Subject: A small self-driving robot for scouting vegetable rows

Hello,

We grow organic vegetables and want an electric, wheeled robot that drives along the rows by itself, photographs every plant and maps it to about 2 cm. Later it will tow a light weeding tool. We need 20 a year. It is a middle-priced machine: cost matters, but a breakdown in the field costs us more.

The alleys either side of a row are 600 mm apart, centre to centre, and 200 mm wide. Our trailer takes 1,250 mm in length, 850 mm in width with the wheels straight, and 900 mm in height. Keep it under 100 kg, with at least 100 mm of ground clearance. All wheels must stay on the ground when one stands 100 mm higher than the others. It must turn within a 3 m circle and climb 15° with 20 kg on top.

Scouting is done at about 2 km/h, moving between fields at 4 km/h or more. A day is 8 hours on one charge. Our chargers suit 25.6 V packs (29 V, 15 A). Expect mud, rain and hosing down: IP65.

The tool pulls about 200 N on level ground. Its slim drawbar takes a 16 mm upright pin, about 130 mm above the ground.

We already use a stereo camera, 170 x 36 x 24 mm, with a 1/4-20 thread, and a satellite antenna with a 1-14 thread. The lenses must stay at least 500 mm up and tilt by hand from level to 40° down. Wheels should keep our hub pattern: four M10 on a 70 mm circle, with a 45 mm pilot.

It must stop from a button on the machine and by radio, and then hold on the slope without power. Two people must be able to push a dead one off the row.

Regards,
Farm operations

**Design reasoning**

## What the field asks of a wheel

I size for 100 kg of rover and 20 kg of payload: 1,177 N, or 294 N a wheel on four wheels. With a shock factor of 3 that is 883 N. I assume a rolling resistance of 0.1 on soft soil.

- Level: 118 N. With the towed tool: 318 N.
- 15° slope: 1,177 × (sin 15° + 0.1 cos 15°) = 418 N. On a 400 mm tyre that is 418 × 0.2 / 4 = 21 Nm a wheel.

A 200 W motor at 3,000 rpm gives 0.64 Nm. Through 50:1 at 85% this is 27 Nm at 60 rpm, or 4.5 km/h. Peak is 50 Nm.

The tyre also sets the clearance. The uprights reach 80 mm below the wheel's axis, so they stand 120 mm above the ground. A 300 mm tyre would leave 70 mm.

## Turning inside 3 m, on uneven ground

| Choice | Option | At the brief's limits | Result |
|---|---|---|---|
| Steering | Skid | Half the wheelbase (350 mm) exceeds half the track (296 mm), so the tyres drag sideways on a longer lever than the drives have | Tears up the headland |
| | Front wheels, 30° | Circle about 3.8 m | Too wide |
| | All four, 30° | Circle about 2.45 m | Chosen |
| Ground contact | Rigid frame | A wheel hangs free over a 100 mm clod | Fails |
| | Rear axle rocks ±12° | 592 × sin 12° = 123 mm | Chosen |
| Tyre | 300 mm | 70 mm clearance | Fails |
| | 400 mm | 120 mm clearance | Chosen |

The track of 592 mm puts each 120 mm tyre within 4 mm of its alley's middle. The tub is 216 mm wide, which leaves 31 mm to a tyre at the 31° steering stop.

## A drive that fits inside a steered pod

Motor, brake, encoder and reducer lie in an 80 mm tube that steers with the wheel, so no drive shaft has to bend. Two 6205 bearings, 23.8 mm apart, carry the wheel. A side force equal to the wheel's static load gives 294 × 200 / 23.8 = 2.5 kN on a bearing, and the 883 N wheel load adds 883 × 31.3 / 23.8 = 1.2 kN on the inner one. That makes 3.7 kN, against a static rating of 7.8 kN. A double-lip seal and four O-rings, one of them under the cable's socket, close the pod, and a locking patch seals the thread of the kingpin bolt.

The hub is 104 mm across and passes the rim's 106 mm bore, so a wheel comes off with its four bolts.

## Steering: bearings carry, the servo only turns

Two rod ends, 106 mm apart, hold each pod. The tyre runs 124 mm outside the kingpin, so drive force loads the steering:

- Rated wheel torque: 135 N × 0.124 = 17 Nm. Peak: 250 × 0.124 = 31 Nm.
- One wheel blocked, three pushing at rated torque: 405 × 0.124 = 50 Nm. At peak it is 750 × 0.124 = 93 Nm, and the servo's clutch slips.

The servo gives 40 Nm, 80 at peak, with a clutch that slips at 90. An Oldham disc between kingpin and servo floats 1.5 mm sideways and 1 mm upward, so the servo doesn't carry the rover. Two ears on the disc meet a window in the servo plate and stop the steering. At 90 Nm, over about 39 mm, each ear takes 2.3 kN. A knock at full lock reaches the ears without passing the clutch and can exceed this, so the stop needs a test.

Polyamide rod ends would need no grease and wouldn't rust, but they would be the weak link. When the clutch slips, the ground force is 90 / 0.124 = 726 N. The lower rod end takes 726 × 253 / 106 = 1.73 kN, 38 mm from the end of its steel stud. That is 66 Nm on a section of about 855 mm³, or 77 MPa. The wheel's static load adds up to 15, against roughly 110 for glass-filled polyamide. With the shock factor of 3 it adds up to 45, and at 122 MPa such a rod end can break and let the wheel fold under a loaded rover. So the rod ends are steel, with a yield strength of at least 250 MPa. Zinc plating and a PTFE liner keep off rust and spare the grease. Each costs more, and weighs 183 g more.

That leaves the studs as the weak link. The 13 mm groove beside a stud's collar lies 64 mm from the ball. The same 1.73 kN gives 111 Nm there, and the 883 N wheel load 57 Nm at right angles to it: about 125 Nm together. On 216 mm³ this is about 580 MPa if the collar's face carries nothing. The studs are therefore hardened and tempered to yield at 900 MPa or more. Rod ends and studs still need a test.

## The rocking axle

A hollow 25 mm pin on the hull carries the rear axle in polymer bushes. Half the weight, times 3, is 1,766 N at 43.5 mm from the shoulder: 77 Nm. Peak drive of both rear wheels adds 500 N × 0.22 m = 110 Nm. A blocked rear wheel, with three pushing at peak, adds (750 + 250) × 0.296 = 296 Nm at right angles: 350 Nm together. On 1,441 mm³ this is 243 MPa, against 650 for quenched and tempered 42CrMo4, which the pin must be made of. Rubber buffers meet first, then a screw head ends the travel metal on metal. The 12 mm bore passes both rear servo leads.

## Power, stopping and a dead machine

A 25.6 V, 50 Ah pack holds 1,280 Wh. At 2 km/h the drives need 118 × 0.56 / 0.68 = 97 W, and the electronics and contactors about 40 W. Eight hours take 1.1 kWh, which leaves little for the brake coils, 23 W, and nothing for towing all day. Their release supply gives 48 W; if the coils take all of it, the pack lasts 1,280 / 185 = 6.9 hours. Their holding power must be worked out before release, and lowered if it exceeds 23 W. With the tool it is 318 × 0.56 / 0.68 + 40 = 302 W, or about 4 hours. A second 13 kg pack could bring the rover to 102.5 kg, so I ask you: is half a day's towing on a charge enough?

The button and the radio receiver act on a safety relay with two contactors in series; either one cuts all drives. The spring brakes then close: 1 Nm × 50 = 50 Nm a wheel, where the slope asks for 15. For a dead rover, 24 V from outside and a key switch free the steering brakes, then the wheel brakes too.

The battery stands low between the axles. All fuses outside the pack, and its plug, lie under one hatch. It charges in place; taking it out means removing box, cover, deck and two hold-down bars.

A load stands on the hatch, and has to come off before a fuse can be changed. Two hooked straps are to cross over it between four lashing eyes; the straps aren't in the model yet and must be added. The thin cover alone can't take their pull, so the eyes sit under the hatch's corner screws, which reach a 6 mm plate inside the cover. With the shock factor of 3, 20 kg pulls with 589 N on two eyes: 295 N each, and as much upward. That bends the plate's 25 mm strip with up to 21.6 Nm. On 120 mm³ this is 180 MPa, against 240 for 6061-T6. Between the eyes there is room for a foot of 130 x 210 mm.

## Camera and antenna

Two links carry the camera ahead of the hull. A screw and a toothed washer lock each link. With the links leaning 39° forward and the head 45° down, the lenses are still 579 mm up. Neither hinge has an encoder, so the camera must be recalibrated after each adjustment. The antenna stands on its own mast, clear of the camera.

## Making 20 sets a year

This volume won't repay moulds or casting patterns.

| Pieces | Material | Process |
|---|---|---|
| Pods, carriers, caps, rims | Aluminium 6061-T6 | Turned; pods also milled |
| Uprights, fender trays, frame links | Aluminium 6061-T6 | Milled |
| Bulkheads, axle plate, servo plates | Aluminium 6061-T6 | Laser-cut, then drilled or milled |
| Tub, deck, cover, box | Aluminium 5052-H32 | Laser-cut and folded |
| Wheel shafts, kingpins, pivot pin, rod end studs | 42CrMo4 | Turned; shafts and kingpins also milled; shafts ground; studs and pivot pin hardened and tempered |
| Hubs | C45 | Turned, keyway broached |
| Tow bracket, lashing eyes | S235 | Laser-cut and folded |
| Fenders, camera holder | PA12 | Laser-sintered |
| Gaskets | Foam (EPDM sponge) | Laser-cut |

Folded sheet asks for open sections, so separate bulkheads close the tub's ends. Gearmotors, servos, rod ends, bearings, tyres, battery, controllers and sensors are bought.

## Cables that follow the wheels

Each motor cable stands as an arch between a plug on the tub and one on the pod, and bends as the pod steers. With full lock and full rock together I estimate 10 mm between cable and hull, and 17 mm between tyre and hull; both need checking on the first machine.

## Order of assembly

Pods are built first and bolted to their uprights, then to the front bulkhead and the axle plate. Servos and trays come down from above. The bulkheads drop into the tub and the rear axle slides onto its pin. Battery, deck, cover, box, camera and mast follow, and the wheels go on last.

## Check against the brief

| Target | Verdict |
|---|---|
| 1,250 x 850 x 900 mm | Met: 1,100 x 769 x 801 |
| Under 100 kg | To be weighed: planned at 81.5 kg, could reach 89.5 |
| Clearance 100 mm; alleys | Met: 120 mm; track 592 mm. Plants taller than 120 mm brush the underside: how tall are yours when scouted? |
| One wheel 100 mm higher | Met: 123 mm |
| 3 m circle | Met: about 2.45 m |
| 15° with 20 kg | Met: 21 of 27 Nm. Two straps, still to be added, on four lashing eyes keep the load from sliding off the hatch, where it blocks the fuses |
| 4 km/h | Met: 4.5 |
| 8 hours | Scouting not shown: thin margin, with 23 W for brake coils that may take 48; to be worked out, then tested. Towing missed: about 4 hours |
| 25.6 V charging | Met: 25.6 V pack, socket for 29 V, 15 A |
| IP65; mapping to 2 cm | To be tested |
| Drives itself; photographs every plant | Not shown: camera, computer and satellite receiver are in the model, but the software has to be written and tested |
| Tow 200 N, 16 mm pin | Met: 318 of 540 N; 17 mm hole, 131 mm up. The pin sits 108 mm ahead of the tyres' rear edge, which limits the drawbar's swing; please send me its width and length, so that I can work out how far |
| Lenses 500 mm up, 40° down | Met with the links at their 39° working lean: 579 mm at 45° |
| Camera, antenna and hub patterns | Met: 1/4-20; 1-14; four M10 on 70 mm, 45 mm pilot |
| Stops; holds on the slope | Holding met: 50 Nm brakes against 15 Nm a wheel. Stopping to be tested; the radio stop's hand-held transmitter comes in a set with its receiver |
| Pushing a dead rover | To be tested; needs 24 V from outside, 2 A, from a source that has yet to be chosen |
| 20 a year | Met: no process needs a mould |
| Middle price | Not costed; parts and labour must be priced before release |

I need your answers on towing, plant height and the drawbar before I release the model below for building, because each can change it: the hull, for one, has no room for a second pack.

design.py (build123d, millimetres) builds the pieces and their assembly, and ends with product, the parts list, where each made piece names the folder of its shop programs. Its other words: bodies: what moves as one, the first standing still; joins: how the copies of a body hold; joints: a tree, each at 0 in the pose drawn; stops: copies that meet at the end of a range; couples: gears, screws, belts and cables; rolls: how it runs on the floor; cables: drawn only; order: each copy with the way it comes from, and how far; show: about six seconds of the product at work; along: threaded on before the wire is fixed; bends: pressed aside as the other moves; carries: the load of its use; yearly: how many are made in a year; spec: the ratings, loads, sizes and flows of such a product; drives: what moves each axis; tools: tool points with their payload. Part 1 of 4:

FILE: design.py
"""Earth Rover field scout: four driven and steered wheels, a rocking rear axle, a stereo camera on a folding frame.

x runs across the rover, y rearward from the front axle, z up.
"""

from collections import namedtuple
from math import cos, degrees, radians, sin, tan

from build123d import *


# ---------------------------------------------------------------- main sizes
TYRE_D, TYRE_W, TYRE_LUGS = 400, 120, 12
AXLE_Z = TYRE_D / 2
WHEELBASE = 700  # the rear axle repeats the front one
KINGPIN_X = 172
STEER, ROCK = 31, 12  # degrees each way to the stops; the controller steers to 30
RATIO = 50  # of the wheel reducers

# Pod and wheel: distances from the rover's middle, along the wheel's axis
POD_D, POD_X, POD_L = 80, 131, 204
POD_BORE, POD_THROAT, CAP_T = 61, 46, 5
POD_PCD = 70
POD_FLAT, POD_SLOT = 36, 30  # seats of kingpin, spacer and socket
SOCKET_X, SOCKET_FLANGE, SOCKET_PCD, SOCKET_D = 169, 26, 28, 16  # the motor's flanged socket, on four M3
PLUG_AXIS, PLUG_REACH, PLUG_LEAN = 22, 40, 8  # its angled plug, which leans outward on the pod
HULL_PLUG_LEAN = 15  # the plug on the tub leans away from its axle, which widens the cable's arch
HYBRID_D, ARCH_Z = 10, 285  # the motor's cable, and where its arch begins
HEADER_D, HEADER_FOOT, HEADER_TOP = 12, 21.5, 27  # the gearmotor's own connector, from the axis; the socket plugs onto it
NOTCH_AT, NOTCH_W = 21, 18  # its way through the pod's throat
CLOCK_D, CLOCK_L, CLOCK_OUT = 3, 10, 4  # a dowel clocks the carrier on the pod, and a peg the reducer on the carrier
MOTOR_X, MOTOR_L, MOTOR_D = 183, 50, 60
BRAKE_L, ENCODER_L, REDUCER_L, REDUCER_PCD, REDUCER_PILOT = 22, 13, 48, 36, 26
CARRIER_X = MOTOR_X + MOTOR_L + REDUCER_L
CARRIER_FLOOR, CARRIER_FLANGE = 7, 5
BEARING_BORE, BEARING_D, BEARING_W, ABUTMENT_D = 25, 52, 15, 45  # 6205-2RS, whose outer ring bears from 46.4
SHAFT_HEAD, SLEEVE_L, END_FLOAT = 2.5, 12.5, 0.2
SEAL_CAP_X, SEAL_CAP_L = POD_X + POD_L, 9
INNER_BEARING_X, OUTER_BEARING_X = CARRIER_X + 15, SEAL_CAP_X - END_FLOAT - BEARING_W
HUB_X = OUTER_BEARING_X + BEARING_W + SLEEVE_L
HUB_D, HUB_FLANGE, HUB_L, HUB_PILOT, WHEEL_PCD = 104, 11, 26, 45, 70  # the rim and its ring pass over the hub
KEY_W, KEY_H, KEY_L, KEY_DEPTH, KEY_X = 8, 7, 20, 4, HUB_X + HUB_L / 2  # DIN 6885 on a 25 mm shaft
DRIVE_D, DRIVE_KEY, DRIVE_KEY_TOP, DRIVE_L = 14, 5, 9.3, 21  # DIN 6885 on the reducer's shaft
RING_D, RING_BORE, RING_T, RING_PCD, RING_SCREWS, RING_PHASE = 185, 106, 4, 132, 5, 172
RIM_X, RIM_SEAT, SEAT_TAPER, SEAT_W, SEAT_LEAD, VALVE_PCD = 240, 152.4, 5, 14, 2, 135  # 6 inch bead seat with a 5 degree taper
HUMP_D, HUMP_ANGLE, HUMP_CREST = 153.2, 30, 2  # a safety hump behind each bead
RAMP_ANGLE, RAMP_D, WELL_ANGLE, WELL_D, RIM_R = 25, 145, 15, 114, 2.5  # the beads climb these ramps out of the well
RIM_L, BEAD_GRIP = TYRE_W - 2 * RING_T, 0.8
DISC_X, DISC_T = RIM_X + RIM_L, 6
DISC_SPIGOT_D, DISC_SPIGOT, DISC_BOSS_D, DISC_WEB = 114, 3, 120, 8
DISC_FACE_X = HUB_X + HUB_FLANGE + DISC_WEB
TYRE_X = RIM_X + RIM_L / 2

# Steering: heights from the wheel's axis
ROD_END_Z, ROD_END_L, ROD_END_D, ROD_END_W, BALL_D, BALL_W, KING_D = 53, 64, 42, 15, 28.6, 21, 16  # ISO 12240-4, series K
BALL_TOP = ROD_END_Z + BALL_W / 2
KING_FLANGE, SQUARE, SQUARE_L = 4, 12, 9.5
COUPLING_D, COUPLING_L, COUPLING_FLAT, COUPLING_BOSS_D, COUPLING_BOSS = 30, 10, 12.5, 22, 2
# An Oldham disc between the coupling's dogs and the servo's tang passes torque only: it floats 1.5 mm sideways and 1 mm upward
DOG_W, DOG_H, DOG_PLAY, OLDHAM_T, OLDHAM_SLOT, OLDHAM_FLOAT, OLDHAM_GAP = 8, 5, 0.1, 13, 5.5, 1.5, 1
OLDHAM_Z, OLDHAM_ROOM = BALL_TOP + COUPLING_L, COUPLING_D + 2 * OLDHAM_FLOAT
# The disc's two opposite ears meet the servo plate together, so the stop is a couple. The disc slides on the dogs in the
# direction of the ears' forces: if one ear meets first, the servo's bearing takes the difference, and the rod ends none
EAR_SPAN, EAR_W, EAR_T, EAR_ROOT = 45, 8, 6, 2.5

# Axles
UPRIGHT_X, UPRIGHT_W, UPRIGHT_D, UPRIGHT_Z, UPRIGHT_TOP = 87, 34, 64, 120, 275
UPRIGHT_IN, UPRIGHT_OUT, FACE_Y = UPRIGHT_X - UPRIGHT_W / 2, UPRIGHT_X + UPRIGHT_W / 2, UPRIGHT_D / 2
UPRIGHT_SCREW_Z, UPRIGHT_DOWEL_Z = (142, 236), (166, 212)
# An upright's lower dowel locates it in a reamed hole of the plate; the upper one only clocks it, in a slot that points at the first
DOWEL_D, DOWEL_L, DOWEL_SEAT, DOWEL_LEAD_IN, DOWEL_SLOT_L, DOWEL_SLOT_W = 6, 16, 6, 0.5, 8, 6.05
ACCESSORY_Z = 217  # a spare M6 thread in each upright's face
BAR_D, BAR_L, BAR_Z, BAR_FLAT, BAR_SEAT = 26, 216, 171, 12, 2
PLATE_T, PLATE_END = 6, 200
SERVO_PILOT, SERVO_PEG_D, SERVO_PEG_X, SERVO_PLAY = 38, 6, 112, 0.15  # pilot and peg locate the servo in the tray
PLATE_SCREWS = [(UPRIGHT_X, y) for y in (-16, 16)]
SERVO_SCREWS = [(x, side * y) for x, y in ((130, 16), (185, 20)) for side in (-1, 1)]
TIE_X, TIE_Y, TIE_SPAN = (111, 163), 29, 7.2
TRAY_Z = UPRIGHT_TOP + PLATE_T
TRAY_L, TRAY_D, TRAY_H, TRAY_R, TRAY_WALL = 399, 89, 33, 16.5, 3
SERVO_Z = TRAY_Z + TRAY_WALL
FENDER_Y, FENDER_D, FENDER_Z, FENDER_R, FENDER_WALL, FENDER_SEAM = -16, 96, 310, 20, 3, 126
DECK_TOP = 397
FENDER_CORNERS = [(205, 300), (201, 349), (135, DECK_TOP)]
FENDER_SCREWS = [(x, y) for a, y in ((100, -48), (62, 15)) for x in (-a, a)]
LEAD_Y, LEAD_Z, LEAD_HOLE = -49, 348, 12  # way of the servos' leads; in the front tray the hole is a drain
FENDER_NOTCH = (110, 367)  # width and top, for leads and buffers

# Rear axle pivot
PIVOT_Z, PIVOT_D, PIVOT_BORE, PIVOT_PCD, PIVOT_GAP = 220, 25, 12, 50, 4
PIVOT_FLANGE_D, PIVOT_FLANGE, HOUSING_D, HOUSING_L, PIN_PILOT = 64, 8, 38, 60, 35
BUSH_D, BUSH_L, BUSH_FLANGE, THRUST_T = 28, 21, 1.5, 4
BUFFER_D, BUFFER_L, BUFFER_ARM, BUFFER_ANGLE, BUFFER_ROOM = 24, 15, 133, 6, 2
BUFFER_SQUEEZE = 1.2  # the rubber gives so much before the head of the stop screw ends the rock, metal on metal
ROCK_STOP_ARM, ROCK_STOP_D, ROCK_STOP_ROOM, ROCK_WASHER_T = 95, 18, 0.5, 2.5
TOW_T, TOW_W, TOW_Z, TOW_TOP, TOW_REACH = 6, 100, 128, 204, 150
TOW_SCREWS = [(x, z) for x in (-38, 38) for z in (166, 190)]

# Hull
BULKHEAD_T = 10
HULL_Y, HULL_END = FACE_Y, WHEELBASE - FACE_Y - BULKHEAD_T - PIVOT_GAP
HULL_L, HULL_MID = HULL_END - HULL_Y, WHEELBASE / 2
BULKHEAD_Y = (HULL_Y + BULKHEAD_T / 2, HULL_END - BULKHEAD_T / 2)
TUB_HALF, TUB_Z, TUB_TOP, TUB_T, TUB_R = 108, 126, 296, 3, 4  # narrow enough for a rear wheel at full lock and full rock
TUB_IN, FLOOR_Z = TUB_HALF - TUB_T, TUB_Z + TUB_T
TUB_SCREW_Z, TUB_SCREW_X = (154, 204, 254), 50
SHEET, SHEET_R = 2, 3
EDGE_BREAK = 0.3  # milled on the fender trays, brushed on the large folded sheets; left off the solids
COVER_HALF, COVER_Z = 112, 268
COVER_IN = COVER_HALF - SHEET
SEAM_GAP, STRIP_W, STRIP_T = COVER_IN - TUB_HALF, 10, 3  # the side seams squeeze a half-round sponge strip by a third
SEAM_Z, SEAM_PITCH, COVER_SCREW_Z, COVER_SCREW_X, COVER_HOLE = 277, 90, 360, 40, 6
SEAM_Y = [HULL_MID + SEAM_PITCH * k for k in range(-3, 4)]
HULL_SOCKET_Y, HULL_SOCKET_Z = 120, 215
BATTERY = (176, 300, 140)
BATTERY_TOP = FLOOR_Z + BATTERY[2]
NOSE, NOSE_X = (114, 46, 66), 21  # on the pack's rear face, under the hatch: its top holds the power socket and the main fuse
BATTERY_PLUG, BATTERY_PLUG_AT, BATTERY_PLUG_IN, POLE_X = (44, 24, 56), (-4, 529), 14, 14
LATCH_T, LATCH_W, LATCH_GAP, LATCH_ROOT, LATCH_AT, BARB, BARB_L = 2, 10, 2, 18, -6, 0.8, 4  # heights from the socket's mouth
FUSE_AT, FUSE_POCKET, FUSE_PITCH, FUSE_STRIP = (50, 529), (46, 16, 12), 30, 1  # ISO 8820-5, type SF30
CRADLE_T, CRADLE_SIZE = 6, (202, 340)
CRADLE_SCREWS = [(x, HULL_MID + y) for x in (-91, 91) for y in (-160, 160)]
PAD, PAD_SQUEEZE, HOLD_BAR, HOLD_ROD_X = (130, 24, 6), 1.5, (204, 25, 6), 95  # two bars on foam pads hold the battery down
HOLD_Y, HOLD_Z = (HULL_MID - 110, HULL_MID + 110), BATTERY_TOP + PAD[2] - PAD_SQUEEZE
HOLD_ROD_L, HOLD_ROD_Z = 157, FLOOR_Z + 0.5
HOLD_RODS = [(x, y) for y in HOLD_Y for x in (-HOLD_ROD_X, HOLD_ROD_X)]
DECK_Z, DECK_L, DECK_FLANGE, DECK_SCREW_Z, DECK_SCREW_Y = 290, 300, 43, 256, (215, 485)
PANEL_X, PANEL_Y, PANEL_PITCH, PANEL_D = 32, 609, 46, 22
PANEL_HOLE, PANEL_KEY_W, PANEL_KEY_SPAN = 22.3, 3.2, 24.1  # hole and key notch to IEC 60947-5-1
PANEL_SEAL, PANEL_SEAL_FREE = 1, 1.3  # rubber rings under these three and under the aerials
PANELS, PANEL_Z = [(PANEL_X + PANEL_PITCH * k, PANEL_Y) for k in (-1, 0, 1)], DECK_TOP + PANEL_SEAL
CHARGE_AT, RELEASE_AT, STOP_AT = PANELS
ISOLATOR_AT, ISOLATOR_FLANGE, ISOLATOR_T, ISOLATOR_PITCH = (-72, PANEL_Y), 62, 6, 48  # it lifts out upward, with its leads on
ISOLATOR_D, ISOLATOR_HOLE, ISOLATOR_DEPTH, TERMINAL_X = 48, 50, 38, 13  # two M8 studs
PALM_W, PALM_T, LUG_OFFSET, LUG_DROP = 13, 2.5, 14, 26  # angled lugs for 16 mm2
HATCH_AT, HATCH_WAY, HATCH_LEDGE, HATCH_LAND, HATCH_T = (24, 459), (116, 190), 8, 14, 3  # over all fuses and the battery's plug
EYE_T, EYE_R, EYE_W, EYE_X, EYE_H, EYE_HOLE, EYE_HOLE_Z = 4, 5, 16, 15, 24, 10, 15  # lashing eyes, under the hatch's corner screws
RISER_AT, RISER_D = (0, 279), 32
COAX_Z = 352

# Green box
BOX_HALF, BOX_L, BOX_Z, BOX_TOP, BOX_LIP, BOX_FLANGE = 120, 300, 401, 510, 2, 36
SHELL_IN = BOX_HALF - SHEET
BOX_FLOOR = BOX_Z + SHEET
BOX_SCREW_X, BOX_SCREW_Y = 94, (56, 140, 224, 308)  # all round the gasket
BOX_SCREWS = [(x, y) for x in (-BOX_SCREW_X, BOX_SCREW_X) for y in BOX_SCREW_Y] + [(0, BOX_SCREW_Y[0]), (0, BOX_SCREW_Y[-1])]
SHELL_SCREW_Y, SHELL_SCREW_Z = (74, 146, 218, 290), 417
CABLE_AT, LAMP_AT, VENT_AT = (8, 468), (100, 492), (70, 470)
CABLE_SLOT = (18, 10)  # passes the camera's USB-A plug, 16 x 8
AERIAL_Z, AERIAL_OUT, AERIAL_L, AERIALS = 476, 38, 186, ((49, 29), (79, 0))

# Camera frame; the head's sizes are from its hinge
FOOT_X, FOOT_W, FOOT_D, FRAME_Y, FRAME_Z = 46, 15, 24, 44, 549
FOOT_SCREW_AT, DOUBLER, FRAME_DOUBLER_Y = 6, (210, 80, 6), 83  # a plate inside the sheet, under the frame
FRICTION_T, SHIM_T = 1, 0.5  # an M6 screw at 7 N m locks each link on its foot through a toothed washer; the two hold over 10 N m
FOLD, FOLD_PIN_D, FOLD_PIN_AT, FOLD_SLOT_W, FOLD_SLOT_DEPTH = 69, 4, 10.5, 5, 4  # the frame leans so far each way
TILT_UP, TILT_DOWN, TILT_PIN_D, TILT_PIN_L, TILT_PIN_X, TILT_PIN_RISE = 20, 45, 6, 24, 17, 25
LINK_X, LINK_T, LINK_W, LINK_L, LINK_LEAN, LINK_SEAT = 35, 10, 18, 118, 39, 6
HEAD_Y, HEAD_Z = FRAME_Y - LINK_L * sin(radians(LINK_LEAN)), FRAME_Z + LINK_L * cos(radians(LINK_LEAN))
HEAD_AXLE_D, PLATFORM_W, PLATFORM_L, PLATFORM_TOP, PLATFORM_T = 14, 69, 126, 2, 18
CLAMP_Z, CLAMP_EAR, WASHER_T, TURNTABLE_Y = 15, 6, 0.8, -68
CAMERA, CAMERA_X, CAMERA_Y, CAMERA_Z, BASELINE = (170, 24, 36), 15, -98, 15, 90
CAMERA_BACK, CAMERA_TOP, LENS_Z = CAMERA_Y + CAMERA[1], CAMERA_Z + CAMERA[2], CAMERA_Z + CAMERA[2] / 2
HOLDER_W, HOLDER_WALL, HOLDER_LIP, STRAP_T, STRAP_SCREW_X, STRAP_TAB = 96, 12, 3, 8, 41, 5
TRIPOD_D, TRIPOD_PITCH, TRIPOD_L, TRIPOD_GRIP, TRIPOD_PIN_X = 6.35, 25.4 / 20, 9.5, 4.5, 14  # 1/4-20 screw and pin to ISO 1222

# Mast
MAST_X, MAST_Y, MAST_D, MAST_WALL, MAST_TOP = -180, 450, 38, 2, 729
MAST_DOUBLER = (210, 240, 6)  # a plate inside the cover, under the mast and round the hatch
MAST_FOOT_T, MAST_FOOT_W, MAST_FOOT_ENDS, MAST_CLAMP, MAST_SLIT = 25, 52, (-36, 122), -27, 2
MAST_Z = DECK_TOP + 3
MAST_SCREWS = [(x, y) for x in (84, 110) for y in (-16, 16)]  # from the mast's axis
DOME_D, DOME_H, PLUG_COLLAR = 98, 68, 4

# Bought electric units: size, places, and where each socket stands on the top face
Unit = namedtuple("Unit", "size places sockets")
AXLES = [Pos(0, 0, 0), Pos(0, WHEELBASE, 0) * Rot(0, 0, 180)]
UNITS = {
    "Motor controller": Unit(
        (72, 110, 28), [a * Pos(x, HULL_SOCKET_Y, FLOOR_Z) for a in AXLES for x in (50, -50)], {"motor": (0, 0), "supply": (0, -32), "release": (0, 36)}
    ),
    "Contactor": Unit((48, 56, 50), [Pos(-66, y, DECK_Z) for y in (328, 392)], {"in": (-12, 16), "out": (12, 16), "coil": (-12, -16), "mirror": (12, -16)}),
    "Converter fuse": Unit((18, 44, 20), [Pos(-32, 378, DECK_Z)], {"in": (0, 14), "out": (0, -14)}),
    "Minus bar": Unit((30, 64, 22), [Pos(-66, 462, DECK_Z)], {"battery": (0, 23), "rear": (0, 7), "front": (0, -9), "converter": (0, -24)}),
    "Converter": Unit((56, 70, 24), [Pos(20, 240, DECK_Z)], {"plus": (-18, 25), "minus": (-18, 0), "out": (18, 25)}),
    "Safety relay": Unit(
        (45, 80, 40), [Pos(-66, 248, DECK_Z)],
        {"button": (-10, -30), "coil a": (-10, 30), "coil b": (-10, 10), "mirrors": (12, 30), "board": (12, 10), "radio": (12, -10)},
    ),
    "Inertial unit": Unit((36, 40, 16), [Pos(28, 316, DECK_Z)], {"data": (0, 0)}),
    "Computer": Unit((110, 116, 36), [Pos(-22, 128, BOX_FLOOR)], {"camera": (30, -48), "radio": (44, -24), "receiver": (-42, 48), "board": (30, 48), "inertial": (-8, 48)}),
    "RTK receiver": Unit((50, 76, 18), [Pos(-54, 244, BOX_FLOOR)], {"data": (-10, -16), "antenna": (-10, 28)}),
    "Radio": Unit((38, 54, 16), [Pos(60, 96, BOX_FLOOR)], {"aerial": (6, -18), "data": (6, 8)}),
    "Stop receiver": Unit((38, 54, 16), [Pos(60, 158, BOX_FLOOR)], {"aerial": (6, -18), "data": (6, 18)}),
}
SOCKET = (12, 10, 6)

# Boards of the maker's own: size, places, and the middle of each connector
BOARD_T, BOARD_INSET, STANDOFF_L, LUG_H = 1.6, 4.5, 10, 10.1
POWER_BOARD = Unit(
    (110, 76),
    [Pos(33, y, DECK_Z - SHEET + STANDOFF_L) * Rot(0, 0, turn) for y, turn in ((380, 0), (460, 180))],
    {"plus": (-12, 25), "minus": (12, 25), "drive a": (35, -27), "drive b": (-35, -27), "servo a": (12, -27), "servo b": (-12, -27), "bus a": (36, 29), "bus b": (-36, 29)},
)
CONTROL_BOARD = Unit(
    (80, 60),
    [Pos(32, 232, BOX_Z + STANDOFF_L)],
    {"supply": (-20, 22), "bus": (-2, 22), "relay": (19, 22), "computer": (-14, -22), "lamp": (14, -22)},
)

# ---------------------------------------------------------------- holes
PITCH = {3: 0.5, 4: 0.7, 5: 0.8, 6: 1, 8: 1.25, 10: 1.5, 12: 1.75, 16: 2}
CLEAR = {3: 3.4, 4: 4.5, 5: 5.5, 6: 6.6, 8: 9, 10: 11, 12: 13}
CLINCH = {3: 4.2, 4: 5.4, 5: 6.4}  # holes for self-clinching nuts and standoffs
RIVET_NUT = {4: (6, 14, 9), 5: (7, 16, 11)}  # closed-end rivet nuts: hole, length and head
UP, DOWN, RIGHT, LEFT, BACK, FORWARD = (0, 0, 1), (0, 0, -1), (1, 0, 0), (-1, 0, 0), (0, 1, 0), (0, -1, 0)
ON_FLOOR = (Align.CENTER, Align.CENTER, Align.MIN)

Bore = namedtuple("Bore", "at along d depth thread pitch sink ream through", defaults=(0, 0, 0, False, False))


def drilled(at, along, d, depth, sink=0, ream=False, through=True):
    return Bore(at, along, d, depth, sink=sink, ream=ream, through=through)


def tapped(at, along, d, depth, through=False, pitch=None):
    return Bore(at, along, d, depth, d, pitch or PITCH[d], through=through)


def circle_of(pcd, count, phase=0):
    return [(pcd / 2 * cos(radians(phase + 360 * k / count)), pcd / 2 * sin(radians(phase + 360 * k / count))) for k in range(count)]


def facing(at, way):
    """A place at a point, with its z along a direction."""
    return Plane(origin=at, z_dir=way).location


def cut_bores(bores):
    """Holes in the piece being built; a blind thread has its core hole three pitches deeper."""
    for bore in bores:
        with Locations(facing(bore.at, bore.along)):
            Cylinder(bore.d / 2, bore.depth, align=ON_FLOOR, mode=Mode.SUBTRACT)
            if bore.thread and not bore.through:
                Cylinder(core_of(bore) / 2, bore.depth + 3 * bore.pitch, align=ON_FLOOR, mode=Mode.SUBTRACT)
            if bore.sink:
                Cone(bore.sink / 2, bore.d / 2, (bore.sink - bore.d) / 2, align=ON_FLOOR, mode=Mode.SUBTRACT)


def core_of(bore):
    return round(bore.d - bore.pitch + 0.001, 1) if bore.d not in (8, 12) or bore.pitch == 1.5 else {8: 6.8, 12: 10.2}[bore.d]


# ---------------------------------------------------------------- turned pieces
# Steps of (diameter, length) from z = 0 up, outside and inside; grooves of (diameter, start, width); the edges' chamfer.
Turned = namedtuple("Turned", "outside inside grooves chamfer", defaults=((), (), 0.5))


def steps_line(steps, chamfer_size, side):
    """Corners (r, z) along the steps, with a chamfer on every edge that stands out. side: 1 outside, -1 inside."""
    line, z = [], 0
    for k, (d, length) in enumerate(steps):
        r = d / 2
        for end, way, other in ((z, 1, k - 1), (z + length, -1, k + 1)):
            rise = side * (r - steps[other][0] / 2) if 0 <= other < len(steps) else 9
            c = chamfer_size if r and rise > 1.5 * chamfer_size else 0
            line += [(r - side * c, end), (r, end + way * c)][::way] if c else [(r, end)]
        z += length
    return line


def length_of(form):
    return sum(length for _, length in form.outside)


def half_section(form):
    inside = form.inside or [(0, length_of(form))]
    with BuildSketch(Plane.XZ) as section:
        Polygon(*steps_line(form.outside, form.chamfer, 1), *steps_line(inside, form.chamfer, -1)[::-1], align=None)
        for d, start, width in form.grooves:
            with Locations((d / 2, start)):
                Rectangle(100, width, align=Align.MIN, mode=Mode.SUBTRACT)
    return section.sketch


def turned(form, bores=()):
    with BuildPart() as piece:
        revolve(half_section(form), Axis.Z)
        cut_bores(bores)
    return piece.part


def lathe_shape(*corners):
    """A bought round part from the corners (r, z) of its half section."""
    with BuildPart() as piece:
        with BuildSketch(Plane.XZ):
            Polygon(*corners, align=None)
        revolve(axis=Axis.Z)
    return piece.part


def ring(bore, d, length):
    return lathe_shape((bore / 2, 0), (d / 2, 0), (d / 2, length), (bore / 2, length))


# ---------------------------------------------------------------- pod
KING_Z, SOCKET_Z = KINGPIN_X - POD_X, SOCKET_X - POD_X  # their places along the pod
SPIGOT = POD_BORE - 0.05
CAP_SCREWS, NOSE_SCREWS, REDUCER_SCREWS = circle_of(POD_PCD, 4, 45), circle_of(POD_PCD, 6, 30), circle_of(REDUCER_PCD, 6, 30)
SOCKET_SCREWS = circle_of(SOCKET_PCD, 4, 45)
KING_SCREWS = [(x, y) for x in (-6.5, 6.5) for y in (-13, 13)]
THROAT_START, THROAT_END = 8, MOTOR_X - 1 - POD_X
POD = Turned([(POD_D, POD_L)], [(POD_BORE, THROAT_START), (POD_THROAT, THROAT_END - THROAT_START), (POD_BORE, POD_L - THROAT_END)], chamfer=0.8)
POD_END_BORES = [tapped((x, y, 0), UP, 4, 9) for x, y in CAP_SCREWS] + [tapped((x, y, POD_L), DOWN, 4, 13) for x, y in NOSE_SCREWS]
POD_TOP_BORES = [drilled((0, POD_FLAT, KING_Z), FORWARD, 10, 6, ream=True, through=False)] + [
    tapped((y, POD_FLAT, KING_Z + x), FORWARD, 4, 7.5) for x, y in KING_SCREWS
]
POD_BOTTOM_BORES = [tapped((0, -POD_FLAT, KING_Z), BACK, 12, 15, through=True)]


def socket_bores(hand):
    at, inward = hand * POD_FLAT, (-hand, 0, 0)
    return [drilled((at, 0, SOCKET_Z), inward, SOCKET_D, POD_FLAT - NOTCH_AT, sink=SOCKET_D + 1)] + [tapped((at, y, SOCKET_Z + z), inward, 3, 6) for y, z in SOCKET_SCREWS]


def clock_bore(hand):
    return drilled((hand * POD_PCD / 2, 0, POD_L), DOWN, CLOCK_D, CLOCK_L - CLOCK_OUT + 0.5, sink=CLOCK_D + 0.6, ream=True, through=False)


def make_pod_left():
    """Along z; +y is up, and the socket and the drive's dowel lie toward +x."""
    with BuildPart() as pod:
        revolve(half_section(POD), Axis.Z)
        with Locations(*[(0, side * (POD_FLAT + 5), KING_Z) for side in (1, -1)]):
            Box(POD_D, 10, POD_SLOT, mode=Mode.SUBTRACT)
        with Locations((POD_FLAT + 5, 0, SOCKET_Z)):
            Box(10, POD_D, POD_SLOT, mode=Mode.SUBTRACT)
        with BuildSketch():
            SlotCenterToCenter(2 * NOTCH_AT, NOTCH_W)
            split(bisect_by=Plane.YZ)
        extrude(amount=THROAT_END, mode=Mode.SUBTRACT)
        cut_bores([*POD_END_BORES, *POD_TOP_BORES, *POD_BOTTOM_BORES, *socket_bores(1), clock_bore(1)])
    return pod.part


def make_pod_right():
    with BuildPart() as pod:
        add(mirror(make_pod_left(), Plane.YZ, mode=Mode.PRIVATE))
    return pod.part


O_GROOVE, O_GROOVE_W = 57.8, 2.7  # for a 57 x 2 O-ring
POD_CAP = Turned([(POD_D, CAP_T), (SPIGOT, 7)], grooves=[(O_GROOVE, CAP_T + 1.8, O_GROOVE_W)], chamfer=0.8)
POD_CAP_BORES = [drilled((x, y, 0), UP, CLEAR[4], CAP_T) for x, y in CAP_SCREWS]


def make_pod_cap():
    return turned(POD_CAP, POD_CAP_BORES)


CARRIER_BODY = SEAL_CAP_X - CARRIER_X
CARRIER = Turned(
    [(SPIGOT, CARRIER_BODY), (POD_D, CARRIER_FLANGE)],
    [(REDUCER_PILOT, CARRIER_FLOOR), (ABUTMENT_D, INNER_BEARING_X - CARRIER_X - CARRIER_FLOOR), (BEARING_D, SEAL_CAP_X + CARRIER_FLANGE - INNER_BEARING_X)],
    [(O_GROOVE, CARRIER_BODY - 6, O_GROOVE_W)],
)
CARRIER_BORES = [
    *[drilled((x, y, 0), UP, CLEAR[5], CARRIER_FLOOR) for x, y in REDUCER_SCREWS],
    *[drilled((x, y, length_of(CARRIER)), DOWN, CLEAR[4], CARRIER_FLANGE) for x, y in NOSE_SCREWS],
    drilled((REDUCER_PCD / 2, 0, 0), UP, CLOCK_D + 0.1, CARRIER_FLOOR),
    drilled((POD_PCD / 2, 0, length_of(CARRIER)), DOWN, CLOCK_D + 0.1, CARRIER_FLANGE),
]


def make_bearing_carrier():
    return turned(CARRIER, CARRIER_BORES)


SEAL_D, SEAL_W, SLEEVE_D = 47, 7, 30  # DIN 3760 shaft seal
SEAL_CAP = Turned([(BEARING_D - 0.05, CARRIER_FLANGE), (POD_D, SEAL_CAP_L - CARRIER_FLANGE)], [(43, SEAL_CAP_L - SEAL_W), (SEAL_D, SEAL_W)], [(49.6, 1.4, 2)], 0.4)
SEAL_CAP_BORES = [drilled((x, y, SEAL_CAP_L), DOWN, CLEAR[4], SEAL_CAP_L - CARRIER_FLANGE) for x, y in NOSE_SCREWS]


def make_seal_cap():
    return turned(SEAL_CAP, SEAL_CAP_BORES)


SHAFT_X = INNER_BEARING_X - SHAFT_HEAD
SHAFT_L = HUB_X + HUB_L - 1 - SHAFT_X
SHAFT = Turned([(31, SHAFT_HEAD), (BEARING_BORE + 0.01, HUB_X - INNER_BEARING_X), (BEARING_BORE - 0.03, HUB_L - 1)])  # bearing seat k6
SHAFT_BORES = [drilled((0, 0, 0), UP, DRIVE_D, DRIVE_L + 7, sink=DRIVE_D + 1, ream=True, through=False), tapped((0, 0, SHAFT_L), DOWN, 10, 22)]
RUN_OUT_BORES = [drilled((BEARING_BORE / 2 + 0.1, 0, DRIVE_L + 1), LEFT, 6, 6.5)]  # the blind keyway ends in it


def make_wheel_shaft():
    with BuildPart() as shaft:
        revolve(half_section(SHAFT), Axis.Z)
        cut_bores(SHAFT_BORES + RUN_OUT_BORES)
        Box(DRIVE_KEY_TOP, DRIVE_KEY, DRIVE_L, align=(Align.MIN, Align.CENTER, Align.MIN), mode=Mode.SUBTRACT)
        with BuildSketch(Plane.YZ.offset(BEARING_BORE / 2 - KEY_DEPTH)):
            with Locations((0, KEY_X - SHAFT_X)):
                SlotOverall(KEY_L, KEY_W, rotation=90)
        extrude(amount=KEY_H, mode=Mode.SUBTRACT)
    return shaft.part


SPACER_L = OUTER_BEARING_X - INNER_BEARING_X - BEARING_W
BEARING_SPACER = Turned([(31, SPACER_L)], [(BEARING_BORE + 0.1, SPACER_L)], chamfer=0.4)


def make_bearing_spacer():
    return turned(BEARING_SPACER)


# ---------------------------------------------------------------- wheel
WHEEL_BOLTS, RIM_SCREWS = circle_of(WHEEL_PCD, 4, 45), circle_of(RING_PCD, RING_SCREWS, RING_PHASE)
VALVE_AT = circle_of(VALVE_PCD, 1, RING_PHASE + 180)[0]
HUB_RECESS = 5  # the flange reaches over the pod's nose, and keeps mud off the seal
HUB = Turned([(HUB_D, HUB_RECESS + HUB_FLANGE), (HUB_PILOT - 0.1, HUB_L - HUB_FLANGE)], [(POD_D + 3, HUB_RECESS), (BEARING_BORE, HUB_L)], chamfer=0.8)
HUB_BORES = [tapped((x, y, HUB_RECESS + HUB_FLANGE), DOWN, 10, HUB_FLANGE, through=True) for x, y in WHEEL_BOLTS]
HUB_KEY_TOP = 15.8  # DIN 6885


def make_hub():
    with BuildPart() as hub:
        revolve(half_section(HUB), Axis.Z)
        Box(HUB_KEY_TOP, KEY_W, length_of(HUB), align=(Align.MIN, Align.CENTER, Align.MIN), mode=Mode.SUBTRACT)
        cut_bores(HUB_BORES)
    return hub.part


HUB_WASHER = Turned([(40, 5)], [(10.5, 5)])


def make_hub_washer():
    return turned(HUB_WASHER)


def rim_corners():
    """Corners (r, z) of the tyre's side, from the rim's end to the well: lead-in, bead seat, hump, ramp and wall."""
    heel, crest, foot, floor = RIM_SEAT / 2, HUMP_D / 2, RAMP_D / 2, WELL_D / 2
    toe = heel - (SEAT_W - SEAT_LEAD) * tan(radians(SEAT_TAPER))
    hump = SEAT_W + (crest - toe) / tan(radians(HUMP_ANGLE))
    ramp = hump + HUMP_CREST + (crest - foot) / tan(radians(RAMP_ANGLE))
    return [
        (heel - SEAT_LEAD * tan(radians(HUMP_ANGLE)), 0), (heel, SEAT_LEAD), (toe, SEAT_W), (crest, hump), (crest, hump + HUMP_CREST),
        (foot, ramp), (floor, ramp + (foot - floor) * tan(radians(WELL_ANGLE))),
    ]


def rim_profile():
    half = rim_corners()
    with BuildLine() as profile:
        FilletPolyline(*half, *[(r, RIM_L - z) for r, z in half[::-1]], radius=RIM_R)
    return profile.wire()


WELL_Z = rim_corners()[-1][1]
RIM = Turned([(HUMP_D + 0.6, RIM_L)], [(RING_BORE, RIM_L - DISC_SPIGOT - 1), (DISC_SPIGOT_D, DISC_SPIGOT + 1)], chamfer=0.8)  # before the profile is cut
RIM_BORES = [tapped((x, y, z), way, 5, 12) for z, way in ((0, UP), (RIM_L, DOWN)) for x, y in RIM_SCREWS] + [
    tapped((*VALVE_AT, RIM_L), DOWN, 8, round(WELL_Z), through=True)
]


def make_rim():
    """The beads go into the well, ring and disc are screwed on, and 2 bar of air pushes the beads over the humps."""
    with BuildPart() as rim:
        revolve(half_section(RIM), Axis.Z)
        with BuildSketch(Plane.XZ):
            with BuildLine():
                add(profile := rim_profile())
                Polyline(profile @ 0, (HUMP_D, (profile @ 0).Y), (HUMP_D, (profile @ 1).Y), profile @ 1)
            make_face()
        revolve(axis=Axis.Z, mode=Mode.SUBTRACT)
        cut_bores(RIM_BORES)
    return rim.part


def make_bead_ring():
    with BuildPart() as plate:
        with BuildSketch():
            Circle(RING_D / 2)
            Circle(RING_BORE / 2, mode=Mode.SUBTRACT)
            with Locations(*RIM_SCREWS):
                Circle(CLEAR[5] / 2, mode=Mode.SUBTRACT)
        extrude(amount=RING_T)
    return plate.part


DISC_L = DISC_FACE_X - DISC_X + DISC_SPIGOT
DISC = Turned(
    [(DISC_SPIGOT_D - 0.1, DISC_SPIGOT), (RING_D, DISC_T), (DISC_BOSS_D, DISC_L - DISC_SPIGOT - DISC_T)], [(RING_BORE, DISC_L - DISC_WEB), (HUB_PILOT, DISC_WEB)], chamfer=0.8
)
DISC_BORES = [drilled((x, y, DISC_SPIGOT + DISC_T), DOWN, d, DISC_T) for places, d in ((RIM_SCREWS, CLEAR[5]), ([VALVE_AT], 13)) for x, y in places] + [
    drilled((x, y, DISC_L), DOWN, CLEAR[10], DISC_WEB) for x, y in WHEEL_BOLTS
]


def make_wheel_disc():
    """Its spigot centres the rim, and its bore sits on the hub; joint faces and washer seats are left bare of powder."""
    return turned(DISC, DISC_BORES)


def tyre_lug(side):
    """Starts in a forked buttress on one sidewall and sweeps to the crown."""
    crown, flank = TYRE_D / 2, TYRE_W / 2
    with BuildPart() as lug:
        for r, half in ((112, 19), (crown + 4, 4.5)):
            plan = [(-half, 65), (-half, 47 - half / 3), (56 - 1.4 * half, -9), (56 + 1.4 * half, -9), (half, 47 + half / 3), (half, 65)]
            with BuildSketch(Plane.YZ.offset(r)):
                Polygon(*[(y, side * z) for y, z in plan[::side]], align=None)
        loft(ruled=True)
        with BuildSketch(Plane.XZ.rotated((0, 0, -30))):
            with BuildLine():
                Polyline((181, 54), (146, flank), (134, 55), (134, -55), (146, -flank), (181, -54))
                ThreePointArc((181, -54), (crown, 0), (181, 54))
            make_face()
        revolve(axis=Axis.Z, revolution_arc=90, mode=Mode.INTERSECT)
        with BuildSketch(Plane.XY.offset(side * 57)):
            Polygon((128, -10), (173, 0), (128, 10), align=None)
        extrude(amount=8, both=True, mode=Mode.SUBTRACT)
    return lug.part


def make_tyre():
    """Bought; about z. Its tapered beads are drawn free, and stretch onto the rim. It runs at 0.5 bar."""
    seat, bead = RIM_SEAT / 2 - BEAD_GRIP, RIM_L / 2
    wall = [(seat - 1, 43), (seat, bead), (94, bead), (97, 59), (100, 58.5), (114, 60), (126, 59), (128, 60.5), (130, 58.5)]
    lining = [wall[0], (90, 45), (120, 52), (150, 45), (169, 28), (177, 10)]
    with BuildPart() as tyre:
        with BuildSketch(Plane.XZ):
            with BuildLine():
                Polyline(*[(r, -z) for r, z in wall[::-1]], *wall)
                shoulders = [ThreePointArc((130, side * 58.5), (156, side * 51), (176, side * 32)) for side in (1, -1)]
                ThreePointArc((176, 32), (185, 0), (176, -32))
            make_face()
            with Locations(*[shoulder @ 0.8 for shoulder in shoulders]):  # the mould's seams
                Rectangle(2, 2)
        revolve(axis=Axis.Z)
        for side, start in ((1, 10), (-1, 10 + 180 / TYRE_LUGS)):
            lug = tyre_lug(side)
            add([lug.transformed((0, 0, start + 360 * k / TYRE_LUGS)) for k in range(TYRE_LUGS)])
        with BuildSketch(Plane.XZ):
            Polygon(*[(r, -z) for r, z in lining], *lining[::-1], align=None)
        revolve(axis=Axis.Z, mode=Mode.SUBTRACT)
    return tyre.part


# ---------------------------------------------------------------- steering
KING_PILOT, KING_COLLAR = 4, ROD_END_Z - BALL_W / 2 - POD_FLAT - KING_FLANGE
KINGPIN = Turned([(9.97, KING_PILOT), (40, KING_FLANGE), (18, KING_COLLAR), (KING_D - 0.03, BALL_W + SQUARE_L)], chamfer=0.4)
KINGPIN_BORES = [drilled((x, y, KING_PILOT + KING_FLANGE), DOWN, CLEAR[4], KING_FLANGE, sink=9) for x, y in KING_SCREWS]
KING_FLATS, KING_SQUARE, KING_SQUARE_L = POD_SLOT - 0.06, SQUARE - 0.05, SQUARE_L + 0.5


def make_kingpin():
    with BuildPart() as pin:
        revolve(half_section(KINGPIN), Axis.Z)
        Box(KING_FLATS, 60, 60, align=ON_FLOOR, mode=Mode.INTERSECT)
        with BuildSketch(Plane.XY.offset(length_of(KINGPIN))):
            Circle(KING_D)
            Rectangle(KING_SQUARE, KING_SQUARE, mode=Mode.SUBTRACT)
        extrude(amount=-KING_SQUARE_L, mode=Mode.SUBTRACT)
        cut_bores(KINGPIN_BORES)
    return pin.part


KING_SPACER = Turned([(29, KING_FLANGE), (19, KING_COLLAR), (KING_D - 0.03, BALL_W)], [(12.2, KING_FLANGE + KING_COLLAR + BALL_W)], chamfer=0.3)


def make_kingpin_spacer():
    """Its sleeve reaches through the lower ball, so that the bolt clamps steel."""
    return turned(KING_SPACER)


STUD_SPIGOT, STUD_COLLAR, STUD_THREAD = UPRIGHT_W - 2, KINGPIN_X - ROD_END_L - UPRIGHT_OUT, 26
ROD_END_STUD = Turned([(KING_D - 0.1, STUD_SPIGOT), (22, STUD_COLLAR), (KING_D, STUD_THREAD)], grooves=[(13, STUD_SPIGOT + STUD_COLLAR, 3.5)], chamfer=0.8)
ROD_END_STUD_BORES = [tapped((0, 0, 0), UP, 12, 21)]


def make_rod_end_stud():
    """Screws into the rod end, M16, and is drawn into the upright; hardened and tempered to yield at 900 MPa or more."""
    return turned(ROD_END_STUD, ROD_END_STUD_BORES)


COUPLING_SCREW_Z, COUPLING_SQUARE, COUPLING_LEAD_IN = (COUPLING_BOSS + COUPLING_L) / 2, SQUARE + 0.02, SQUARE + 1.5
COUPLING_BORES = [  # the front one is used, left or right
    tapped((0, side * COUPLING_FLAT, COUPLING_SCREW_Z), (0, -side, 0), 4, COUPLING_FLAT - SQUARE / 2, through=True) for side in (1, -1)
]


def coupling_outline():
    with BuildSketch() as outline:
        RectangleRounded(COUPLING_D, 2 * COUPLING_FLAT, 8)
    return outline.sketch


def make_coupling():
    """On the kingpin's square, with two dogs on top, along y."""
    with BuildPart() as hub:
        Cylinder(COUPLING_BOSS_D / 2, COUPLING_BOSS, align=ON_FLOOR)
        extrude(Pos(0, 0, COUPLING_BOSS) * coupling_outline(), amount=COUPLING_L - COUPLING_BOSS, dir=UP)
        with Locations((0, 0, COUPLING_L)):
            Box(DOG_W - DOG_PLAY, 2 * COUPLING_FLAT, DOG_H, align=ON_FLOOR)
        Box(COUPLING_SQUARE, COUPLING_SQUARE, COUPLING_L + DOG_H, align=ON_FLOOR, mode=Mode.SUBTRACT)
        cut_bores([*COUPLING_BORES, drilled((0, 0, 0), UP, SQUARE, COUPLING_BOSS, sink=COUPLING_LEAD_IN)])
    return hub.part


OLDHAM = Turned([(EAR_SPAN, EAR_T), (COUPLING_D, OLDHAM_T - EAR_T)])


def ear_outline(root=EAR_ROOT):
    """What is left of the disc's flange; it runs on past the ears' turned tips."""
    with BuildSketch() as outline:
        Circle(COUPLING_D / 2)
        Rectangle(EAR_SPAN + 2, EAR_W)
        fillet(outline.vertices().filter_by(lambda v: abs(v.X) < COUPLING_D / 2 and abs(v.Y) > 1), root)
    return outline.sketch


def make_oldham_disc():
    """Greased; its ears lie along x, like the slot for the servo's tang."""
    with BuildPart() as disc:
        revolve(half_section(OLDHAM), Axis.Z)
        extrude(ear_outline(), amount=OLDHAM_T, dir=UP, mode=Mode.INTERSECT)
        Box(DOG_W, COUPLING_D + 2, OLDHAM_SLOT, align=ON_FLOOR, mode=Mode.SUBTRACT)
        with Locations((0, 0, OLDHAM_T - OLDHAM_SLOT)):
            Box(COUPLING_D + 2, DOG_W, OLDHAM_SLOT, align=ON_FLOOR, mode=Mode.SUBTRACT)
    return disc.part


# ---------------------------------------------------------------- axles
UPRIGHT_H = UPRIGHT_TOP - UPRIGHT_Z
UPRIGHT_SIDE_BORES = [drilled((-UPRIGHT_W / 2, 0, AXLE_Z + z - UPRIGHT_Z), RIGHT, KING_D, UPRIGHT_W) for z in (-ROD_END_Z, ROD_END_Z)]
UPRIGHT_BACK_BORES = [tapped((0, FACE_Y, z - UPRIGHT_Z), FORWARD, 8, 17) for z in UPRIGHT_SCREW_Z] + [
    drilled((0, FACE_Y, z - UPRIGHT_Z), FORWARD, DOWEL_D, 13, sink=DOWEL_D + 2 * DOWEL_LEAD_IN, ream=True, through=False) for z in UPRIGHT_DOWEL_Z
]
UPRIGHT_FRONT_BORES = [tapped((0, -FACE_Y, BAR_Z - UPRIGHT_Z), BACK, 8, 18), tapped((0, -FACE_Y, ACCESSORY_Z - UPRIGHT_Z), BACK, 6, 10)]
UPRIGHT_TOP_BORES = [tapped((0, y, UPRIGHT_H), DOWN, 6, 13) for _, y in PLATE_SCREWS]


def make_upright():
    with BuildPart() as block:
        Box(UPRIGHT_W, UPRIGHT_D, UPRIGHT_H, align=ON_FLOOR)
        cut_bores(UPRIGHT_SIDE_BORES + UPRIGHT_BACK_BORES + UPRIGHT_FRONT_BORES + UPRIGHT_TOP_BORES)
    return block.part


BAR = Turned([(BAR_D, BAR_L)], chamfer=2)
BAR_HOLE_Z = [BAR_L / 2 + x for x in (-UPRIGHT_X, UPRIGHT_X)]
BAR_COUNTERBORE = 15


def make_brace_bar():
    """Along z; its flat, toward +x, lies on the uprights."""
    with BuildPart() as bar:
        revolve(half_section(BAR), Axis.Z)
        split(bisect_by=Plane.YZ.offset(BAR_FLAT), keep=Keep.BOTTOM)
        with Locations(*[facing((-BAR_D / 2, 0, z), LEFT) for z in BAR_HOLE_Z]):
            CounterBoreHole(CLEAR[8] / 2, BAR_COUNTERBORE / 2, BAR_D / 2 - BAR_SEAT)
    return bar.part


def tie_holes(side):
    return [(x, side * (TIE_Y + y * TIE_SPAN / 2)) for x in TIE_X for y in (-1, 1)]


SERVO_PLATE_BORES = [drilled((x, y, PLATE_T), DOWN, CLEAR[5], PLATE_T) for x, y in SERVO_SCREWS]


def stop_window():
    """The room that the Oldham disc sweeps, about the kingpin; the four straight flanks stop its ears."""
    reach = EAR_SPAN / 2 + OLDHAM_FLOAT
    with BuildSketch() as window:
        Circle(reach + 0.5)
        for side in (1, -1):
            Polygon((0, 0), *[(x, side * y) for x, y in circle_of(4 * reach, 1, STEER) + circle_of(4 * reach, 1, 180 - STEER)][::side], align=None, mode=Mode.SUBTRACT)
        Circle(OLDHAM_ROOM / 2 + 1)
        for side in (1, -1):
            SlotCenterToCenter(2 * reach - 1, EAR_W, rotation=side * STEER)
    return window.sketch


def servo_plate_outline():
    with BuildSketch() as outline:
        with Locations((UPRIGHT_IN, 0)):
            Rectangle(PLATE_END - UPRIGHT_IN, UPRIGHT_D - 0.4, align=(Align.MIN, Align.CENTER))
        fillet(outline.vertices().group_by(Axis.X)[-1], 5)
        with Locations(*[(x, side * FACE_Y) for x in TIE_X for side in (1, -1)]):
            RectangleRounded(6, 16, 2, mode=Mode.SUBTRACT)
        with Locations(*PLATE_SCREWS):
            Circle(CLEAR[6] / 2, mode=Mode.SUBTRACT)
    return outline.sketch


def make_servo_plate():
    """x from the rover's middle; the same for both sides."""
    with BuildPart() as plate:
        extrude(servo_plate_outline(), amount=PLATE_T)
        extrude(Pos(KINGPIN_X, 0) * stop_window(), amount=PLATE_T, dir=UP, mode=Mode.SUBTRACT)
        cut_bores(SERVO_PLATE_BORES)
    return plate.part


def both_sides(places):
    return [(side * x, y) for side in (1, -1) for x, y in places]


TRAY_BORES = [
    drilled((x, y, 0), UP, d, TRAY_WALL)
    for places, d in (
        (both_sides(PLATE_SCREWS), CLEAR[6]), (both_sides(SERVO_SCREWS), CLEAR[5]), (both_sides([(SERVO_PEG_X, 0)]), SERVO_PEG_D),
        (both_sides(tie_holes(-1)), 4.5), (FENDER_SCREWS, CLEAR[4]), ([(0, LEAD_Y)], LEAD_HOLE),
    )
    for x, y in places
]


def make_fender_tray():
    with BuildPart() as tray:
        with BuildSketch():
            with Locations((0, FENDER_Y)):
                RectangleRounded(TRAY_L, TRAY_D, TRAY_R)
        extrude(amount=TRAY_H)
        offset(amount=-TRAY_WALL, openings=tray.faces().sort_by(Axis.Z)[-1])
        with Locations((KINGPIN_X, 0), (-KINGPIN_X, 0)):
            Hole(SERVO_PILOT / 2)
        cut_bores(TRAY_BORES)
    return tray.part


def fender_body(inset):
    """The fender's skin, or the room that lies so far inside it."""
    with BuildPart() as body:
        with BuildSketch(Plane.XZ.offset(-FENDER_Y)) as profile:
            Polygon(*FENDER_CORNERS, *[(-x, z) for x, z in FENDER_CORNERS[::-1]], align=None)
            fillet(profile.vertices().filter_by(lambda v: v.Y > FENDER_Z), FENDER_R + 4)
            if inset:
                offset(amount=-inset, kind=Kind.INTERSECTION)
        extrude(amount=FENDER_D / 2 - inset, both=True)
        ends = body.faces().filter_by(Axis.Y).edges()
        fillet(ends.filter_by(lambda e: e.center().Z > FENDER_Z), FENDER_R - inset)
    return body.part


def fender_band(outer, inner, x0, x1, z0=FENDER_Z):
    with BuildPart() as band:
        add(fender_body(outer))
        add(fender_body(inner), mode=Mode.SUBTRACT)
        with Locations((x0, FENDER_Y, z0)):
            Box(x1 - x0, 200, 200, align=(Align.MIN, Align.CENTER, Align.MIN), mode=Mode.INTERSECT)
    return band.part

def make_fender_middle():
    lap, lap_z = 8, TRAY_Z + TRAY_H + 2  # laps and bosses
    with BuildPart() as shell:
        add(fender_band(0, FENDER_WALL, -FENDER_SEAM, FENDER_SEAM))
        for lip in (fender_band(2, FENDER_WALL + 2.5, FENDER_SEAM - lap, FENDER_SEAM, lap_z), fender_band(FENDER_WALL + 0.3, FENDER_WALL + 2.5, FENDER_SEAM, FENDER_SEAM + lap, lap_z)):
            add([lip, mirror(lip, Plane.YZ, mode=Mode.PRIVATE)])
        for x, y in FENDER_SCREWS:
            wall = FENDER_Y + (FENDER_D / 2 - 1) * (1 if y > 0 else -1)
            with Locations((x, y, SERVO_Z)):
                Cylinder(6, 60, align=ON_FLOOR)
            with Locations((x, (y + wall) / 2, lap_z)):
                Box(5, abs(wall - y), 28, align=ON_FLOOR)
        cut_bores([drilled((x, y, SERVO_Z), UP, 5, 11) for x, y in FENDER_SCREWS])
        with BuildSketch(Plane.XZ.offset(-FACE_Y)):
            with Locations((0, FENDER_NOTCH[1])):
                RectangleRounded(FENDER_NOTCH[0], 100, 12, align=(Align.CENTER, Align.MAX))
        extrude(amount=14, mode=Mode.SUBTRACT)
    return shell.part


def make_fender_end():
    with BuildPart() as shell:
        add(fender_band(0, FENDER_WALL, FENDER_SEAM, 2 * FENDER_SEAM))
    return shell.part


# ---------------------------------------------------------------- bulkheads and pivot; plates lie in x and height, thickness along z
PIVOT_SCREWS = [(x, PIVOT_Z + z) for x, z in circle_of(PIVOT_PCD, 4, 45)]
BUFFERS = [(side * BUFFER_ARM * sin(radians(BUFFER_ANGLE)), PIVOT_Z + BUFFER_ARM * cos(radians(BUFFER_ANGLE))) for side in (1, -1)]
ROCK_STOP_Z = PIVOT_Z + ROCK_STOP_ARM
UPRIGHT_SCREWS = both_sides([(UPRIGHT_X, z) for z in UPRIGHT_SCREW_Z])
DOWEL_HOLES, DOWEL_SLOTS = (both_sides([(UPRIGHT_X, z)]) for z in UPRIGHT_DOWEL_Z)
UPRIGHT_SEAT_BORES = [drilled((x, z, 0), UP, CLEAR[8], BULKHEAD_T, sink=18) for x, z in UPRIGHT_SCREWS]
DOWEL_BORES = [drilled((x, z, BULKHEAD_T), DOWN, DOWEL_D, DOWEL_SEAT, sink=DOWEL_D + 2 * DOWEL_LEAD_IN, ream=True, through=False) for x, z in DOWEL_HOLES]
EDGE_BORES = [
    tapped((side * half, z, BULKHEAD_T / 2), (-side, 0, 0), 5, 11) for side in (1, -1) for half, heights in ((TUB_IN, TUB_SCREW_Z), (COVER_IN, [COVER_SCREW_Z])) for z in heights
] + [tapped((x, FLOOR_Z, BULKHEAD_T / 2), BACK, 5, 11) for x in (-TUB_SCREW_X, TUB_SCREW_X)]
PIVOT_BORES = [tapped((x, z, BULKHEAD_T), DOWN, 6, BULKHEAD_T, through=True) for x, z in PIVOT_SCREWS]


def plate_with(outline, bores):
    with BuildPart() as plate:
        extrude(outline, amount=BULKHEAD_T)
        cut_bores(bores)
    return plate.part


def dowel_slots():
    with BuildSketch() as slots:
        with Locations(*DOWEL_SLOTS):
            SlotOverall(DOWEL_SLOT_L, DOWEL_SLOT_W, rotation=90)
    return slots.sketch


def upright_plate(outline, bores):
    """A plate that carries two uprights, with a blind hole and a blind slot for the dowels of each."""
    with BuildPart() as plate:
        add(plate_with(outline, bores))
        extrude(Pos(0, 0, BULKHEAD_T) * dowel_slots(), amount=DOWEL_SEAT, dir=DOWN, mode=Mode.SUBTRACT)
        chamfer(plate.edges(Select.LAST).group_by(Axis.Z)[-1], DOWEL_LEAD_IN)
        cut_bores(DOWEL_BORES)
    return plate.part


def hull_section(grow, step_z, ease=0):
    """The room inside tub and cover, grown all round."""
    half = [(TUB_IN + grow, FLOOR_Z - grow), (TUB_IN + grow, step_z), (COVER_IN + grow, step_z), (COVER_IN + grow, DECK_TOP - SHEET + grow)]
    with BuildSketch() as outline:
        Polygon(*half, *[(-x, z) for x, z in half[::-1]], align=None)
        fillet(outline.vertices().group_by(Axis.Y)[0], TUB_R + grow + ease)
        fillet(outline.vertices().group_by(Axis.Y)[-1], SHEET_R + grow + ease)
    return outline.sketch


def bulkhead_outline(hole, z):
    with BuildSketch() as outline:
        add(hull_section(0, TUB_TOP + 1, ease=1))
        with Locations((0, z)):
            Circle(hole / 2, mode=Mode.SUBTRACT)
    return outline.sketch


def axle_plate_outline():
    half = [(UPRIGHT_OUT, TUB_Z), (UPRIGHT_OUT, TRAY_Z), (60, PIVOT_Z + BUFFER_ARM + 27)]
    slots = [  # radius, half the angle and width; their round ends meet the buffers, and then the stop screw
        (BUFFER_ARM, BUFFER_ANGLE + ROCK - degrees((BUFFER_ROOM + BUFFER_SQUEEZE) / BUFFER_ARM), BUFFER_D + 2 * BUFFER_ROOM),
        (ROCK_STOP_ARM, ROCK - degrees(ROCK_STOP_ROOM / ROCK_STOP_ARM), ROCK_STOP_D + 2 * ROCK_STOP_ROOM),
    ]
    with BuildSketch() as outline:
        Polygon(*half, *[(-x, z) for x, z in half[::-1]], align=None)
        fillet(outline.vertices().group_by(Axis.Y)[0], 3)
        fillet(outline.vertices().filter_by(lambda v: v.Y > AXLE_Z), 20)
        with Locations((0, PIVOT_Z)):
            Circle(HOUSING_D / 2 + 0.1, mode=Mode.SUBTRACT)
        for arm, sweep_angle, width in slots:
            with BuildLine(mode=Mode.PRIVATE) as track:
                CenterArc((0, PIVOT_Z), arm, 90 - sweep_angle, 2 * sweep_angle)
            SlotArc(track.edges()[0], width, mode=Mode.SUBTRACT)
    return outline.sketch


FRONT_BULKHEAD_HOLE, REAR_BULKHEAD_HOLE = (12, LEAD_Z), (PIN_PILOT + 0.2, PIVOT_Z)
FRONT_BULKHEAD_BORES = UPRIGHT_SEAT_BORES + EDGE_BORES + [tapped((0, LEAD_Z, 0), UP, 16, BULKHEAD_T, through=True, pitch=1.5)]
TOP_EDGE_BORES = [tapped((x, DECK_TOP - SHEET, BULKHEAD_T / 2), FORWARD, 5, 11) for x in (-COVER_SCREW_X, COVER_SCREW_X)]
ROCK_STOP_BORES = [tapped((x, z, 0), UP, 10, BULKHEAD_T, through=True) for x, z in BUFFERS] + [tapped((0, ROCK_STOP_Z, 0), UP, 12, BULKHEAD_T, through=True)]
REAR_BULKHEAD_BORES = EDGE_BORES + TOP_EDGE_BORES + PIVOT_BORES + ROCK_STOP_BORES
AXLE_PLATE_BORES = UPRIGHT_SEAT_BORES + PIVOT_BORES + [tapped((x, z, BULKHEAD_T), DOWN, 8, BULKHEAD_T, through=True) for x, z in TOW_SCREWS]


def make_front_bulkhead():
    return upright_plate(bulkhead_outline(*FRONT_BULKHEAD_HOLE), FRONT_BULKHEAD_BORES)


def make_rear_bulkhead():
    return plate_with(bulkhead_outline(*REAR_BULKHEAD_HOLE), REAR_BULKHEAD_BORES)


def make_axle_plate():
    return upright_plate(axle_plate_outline(), AXLE_PLATE_BORES)


PIN_SHOULDER, PIN_JOURNAL, PIN_THREAD = BULKHEAD_T + PIVOT_GAP - BUSH_FLANGE, HOUSING_L + 2 * BUSH_FLANGE + 0.4, 15
PIN_L = PIVOT_FLANGE + PIN_SHOULDER + PIN_JOURNAL + PIN_THREAD
PIVOT_PIN = Turned(
    [(PIVOT_FLANGE_D, PIVOT_FLANGE), (PIN_PILOT, PIN_SHOULDER), (PIVOT_D - 0.06, PIN_JOURNAL), (20, PIN_THREAD)],  # M20 x 1 for the locknut
    [(PIVOT_BORE, PIN_L)],
    [(18.4, PIN_L - PIN_THREAD, 2.8)],
    0.8,
)
PIVOT_PIN_BORES = [drilled((x, y, 0), UP, CLEAR[6], PIVOT_FLANGE) for x, y in circle_of(PIVOT_PCD, 4, 45)] + [tapped((0, 0, 0), UP, 16, 11, pitch=1.5)]


def make_pivot_pin():
    return turned(PIVOT_PIN, PIVOT_PIN_BORES)
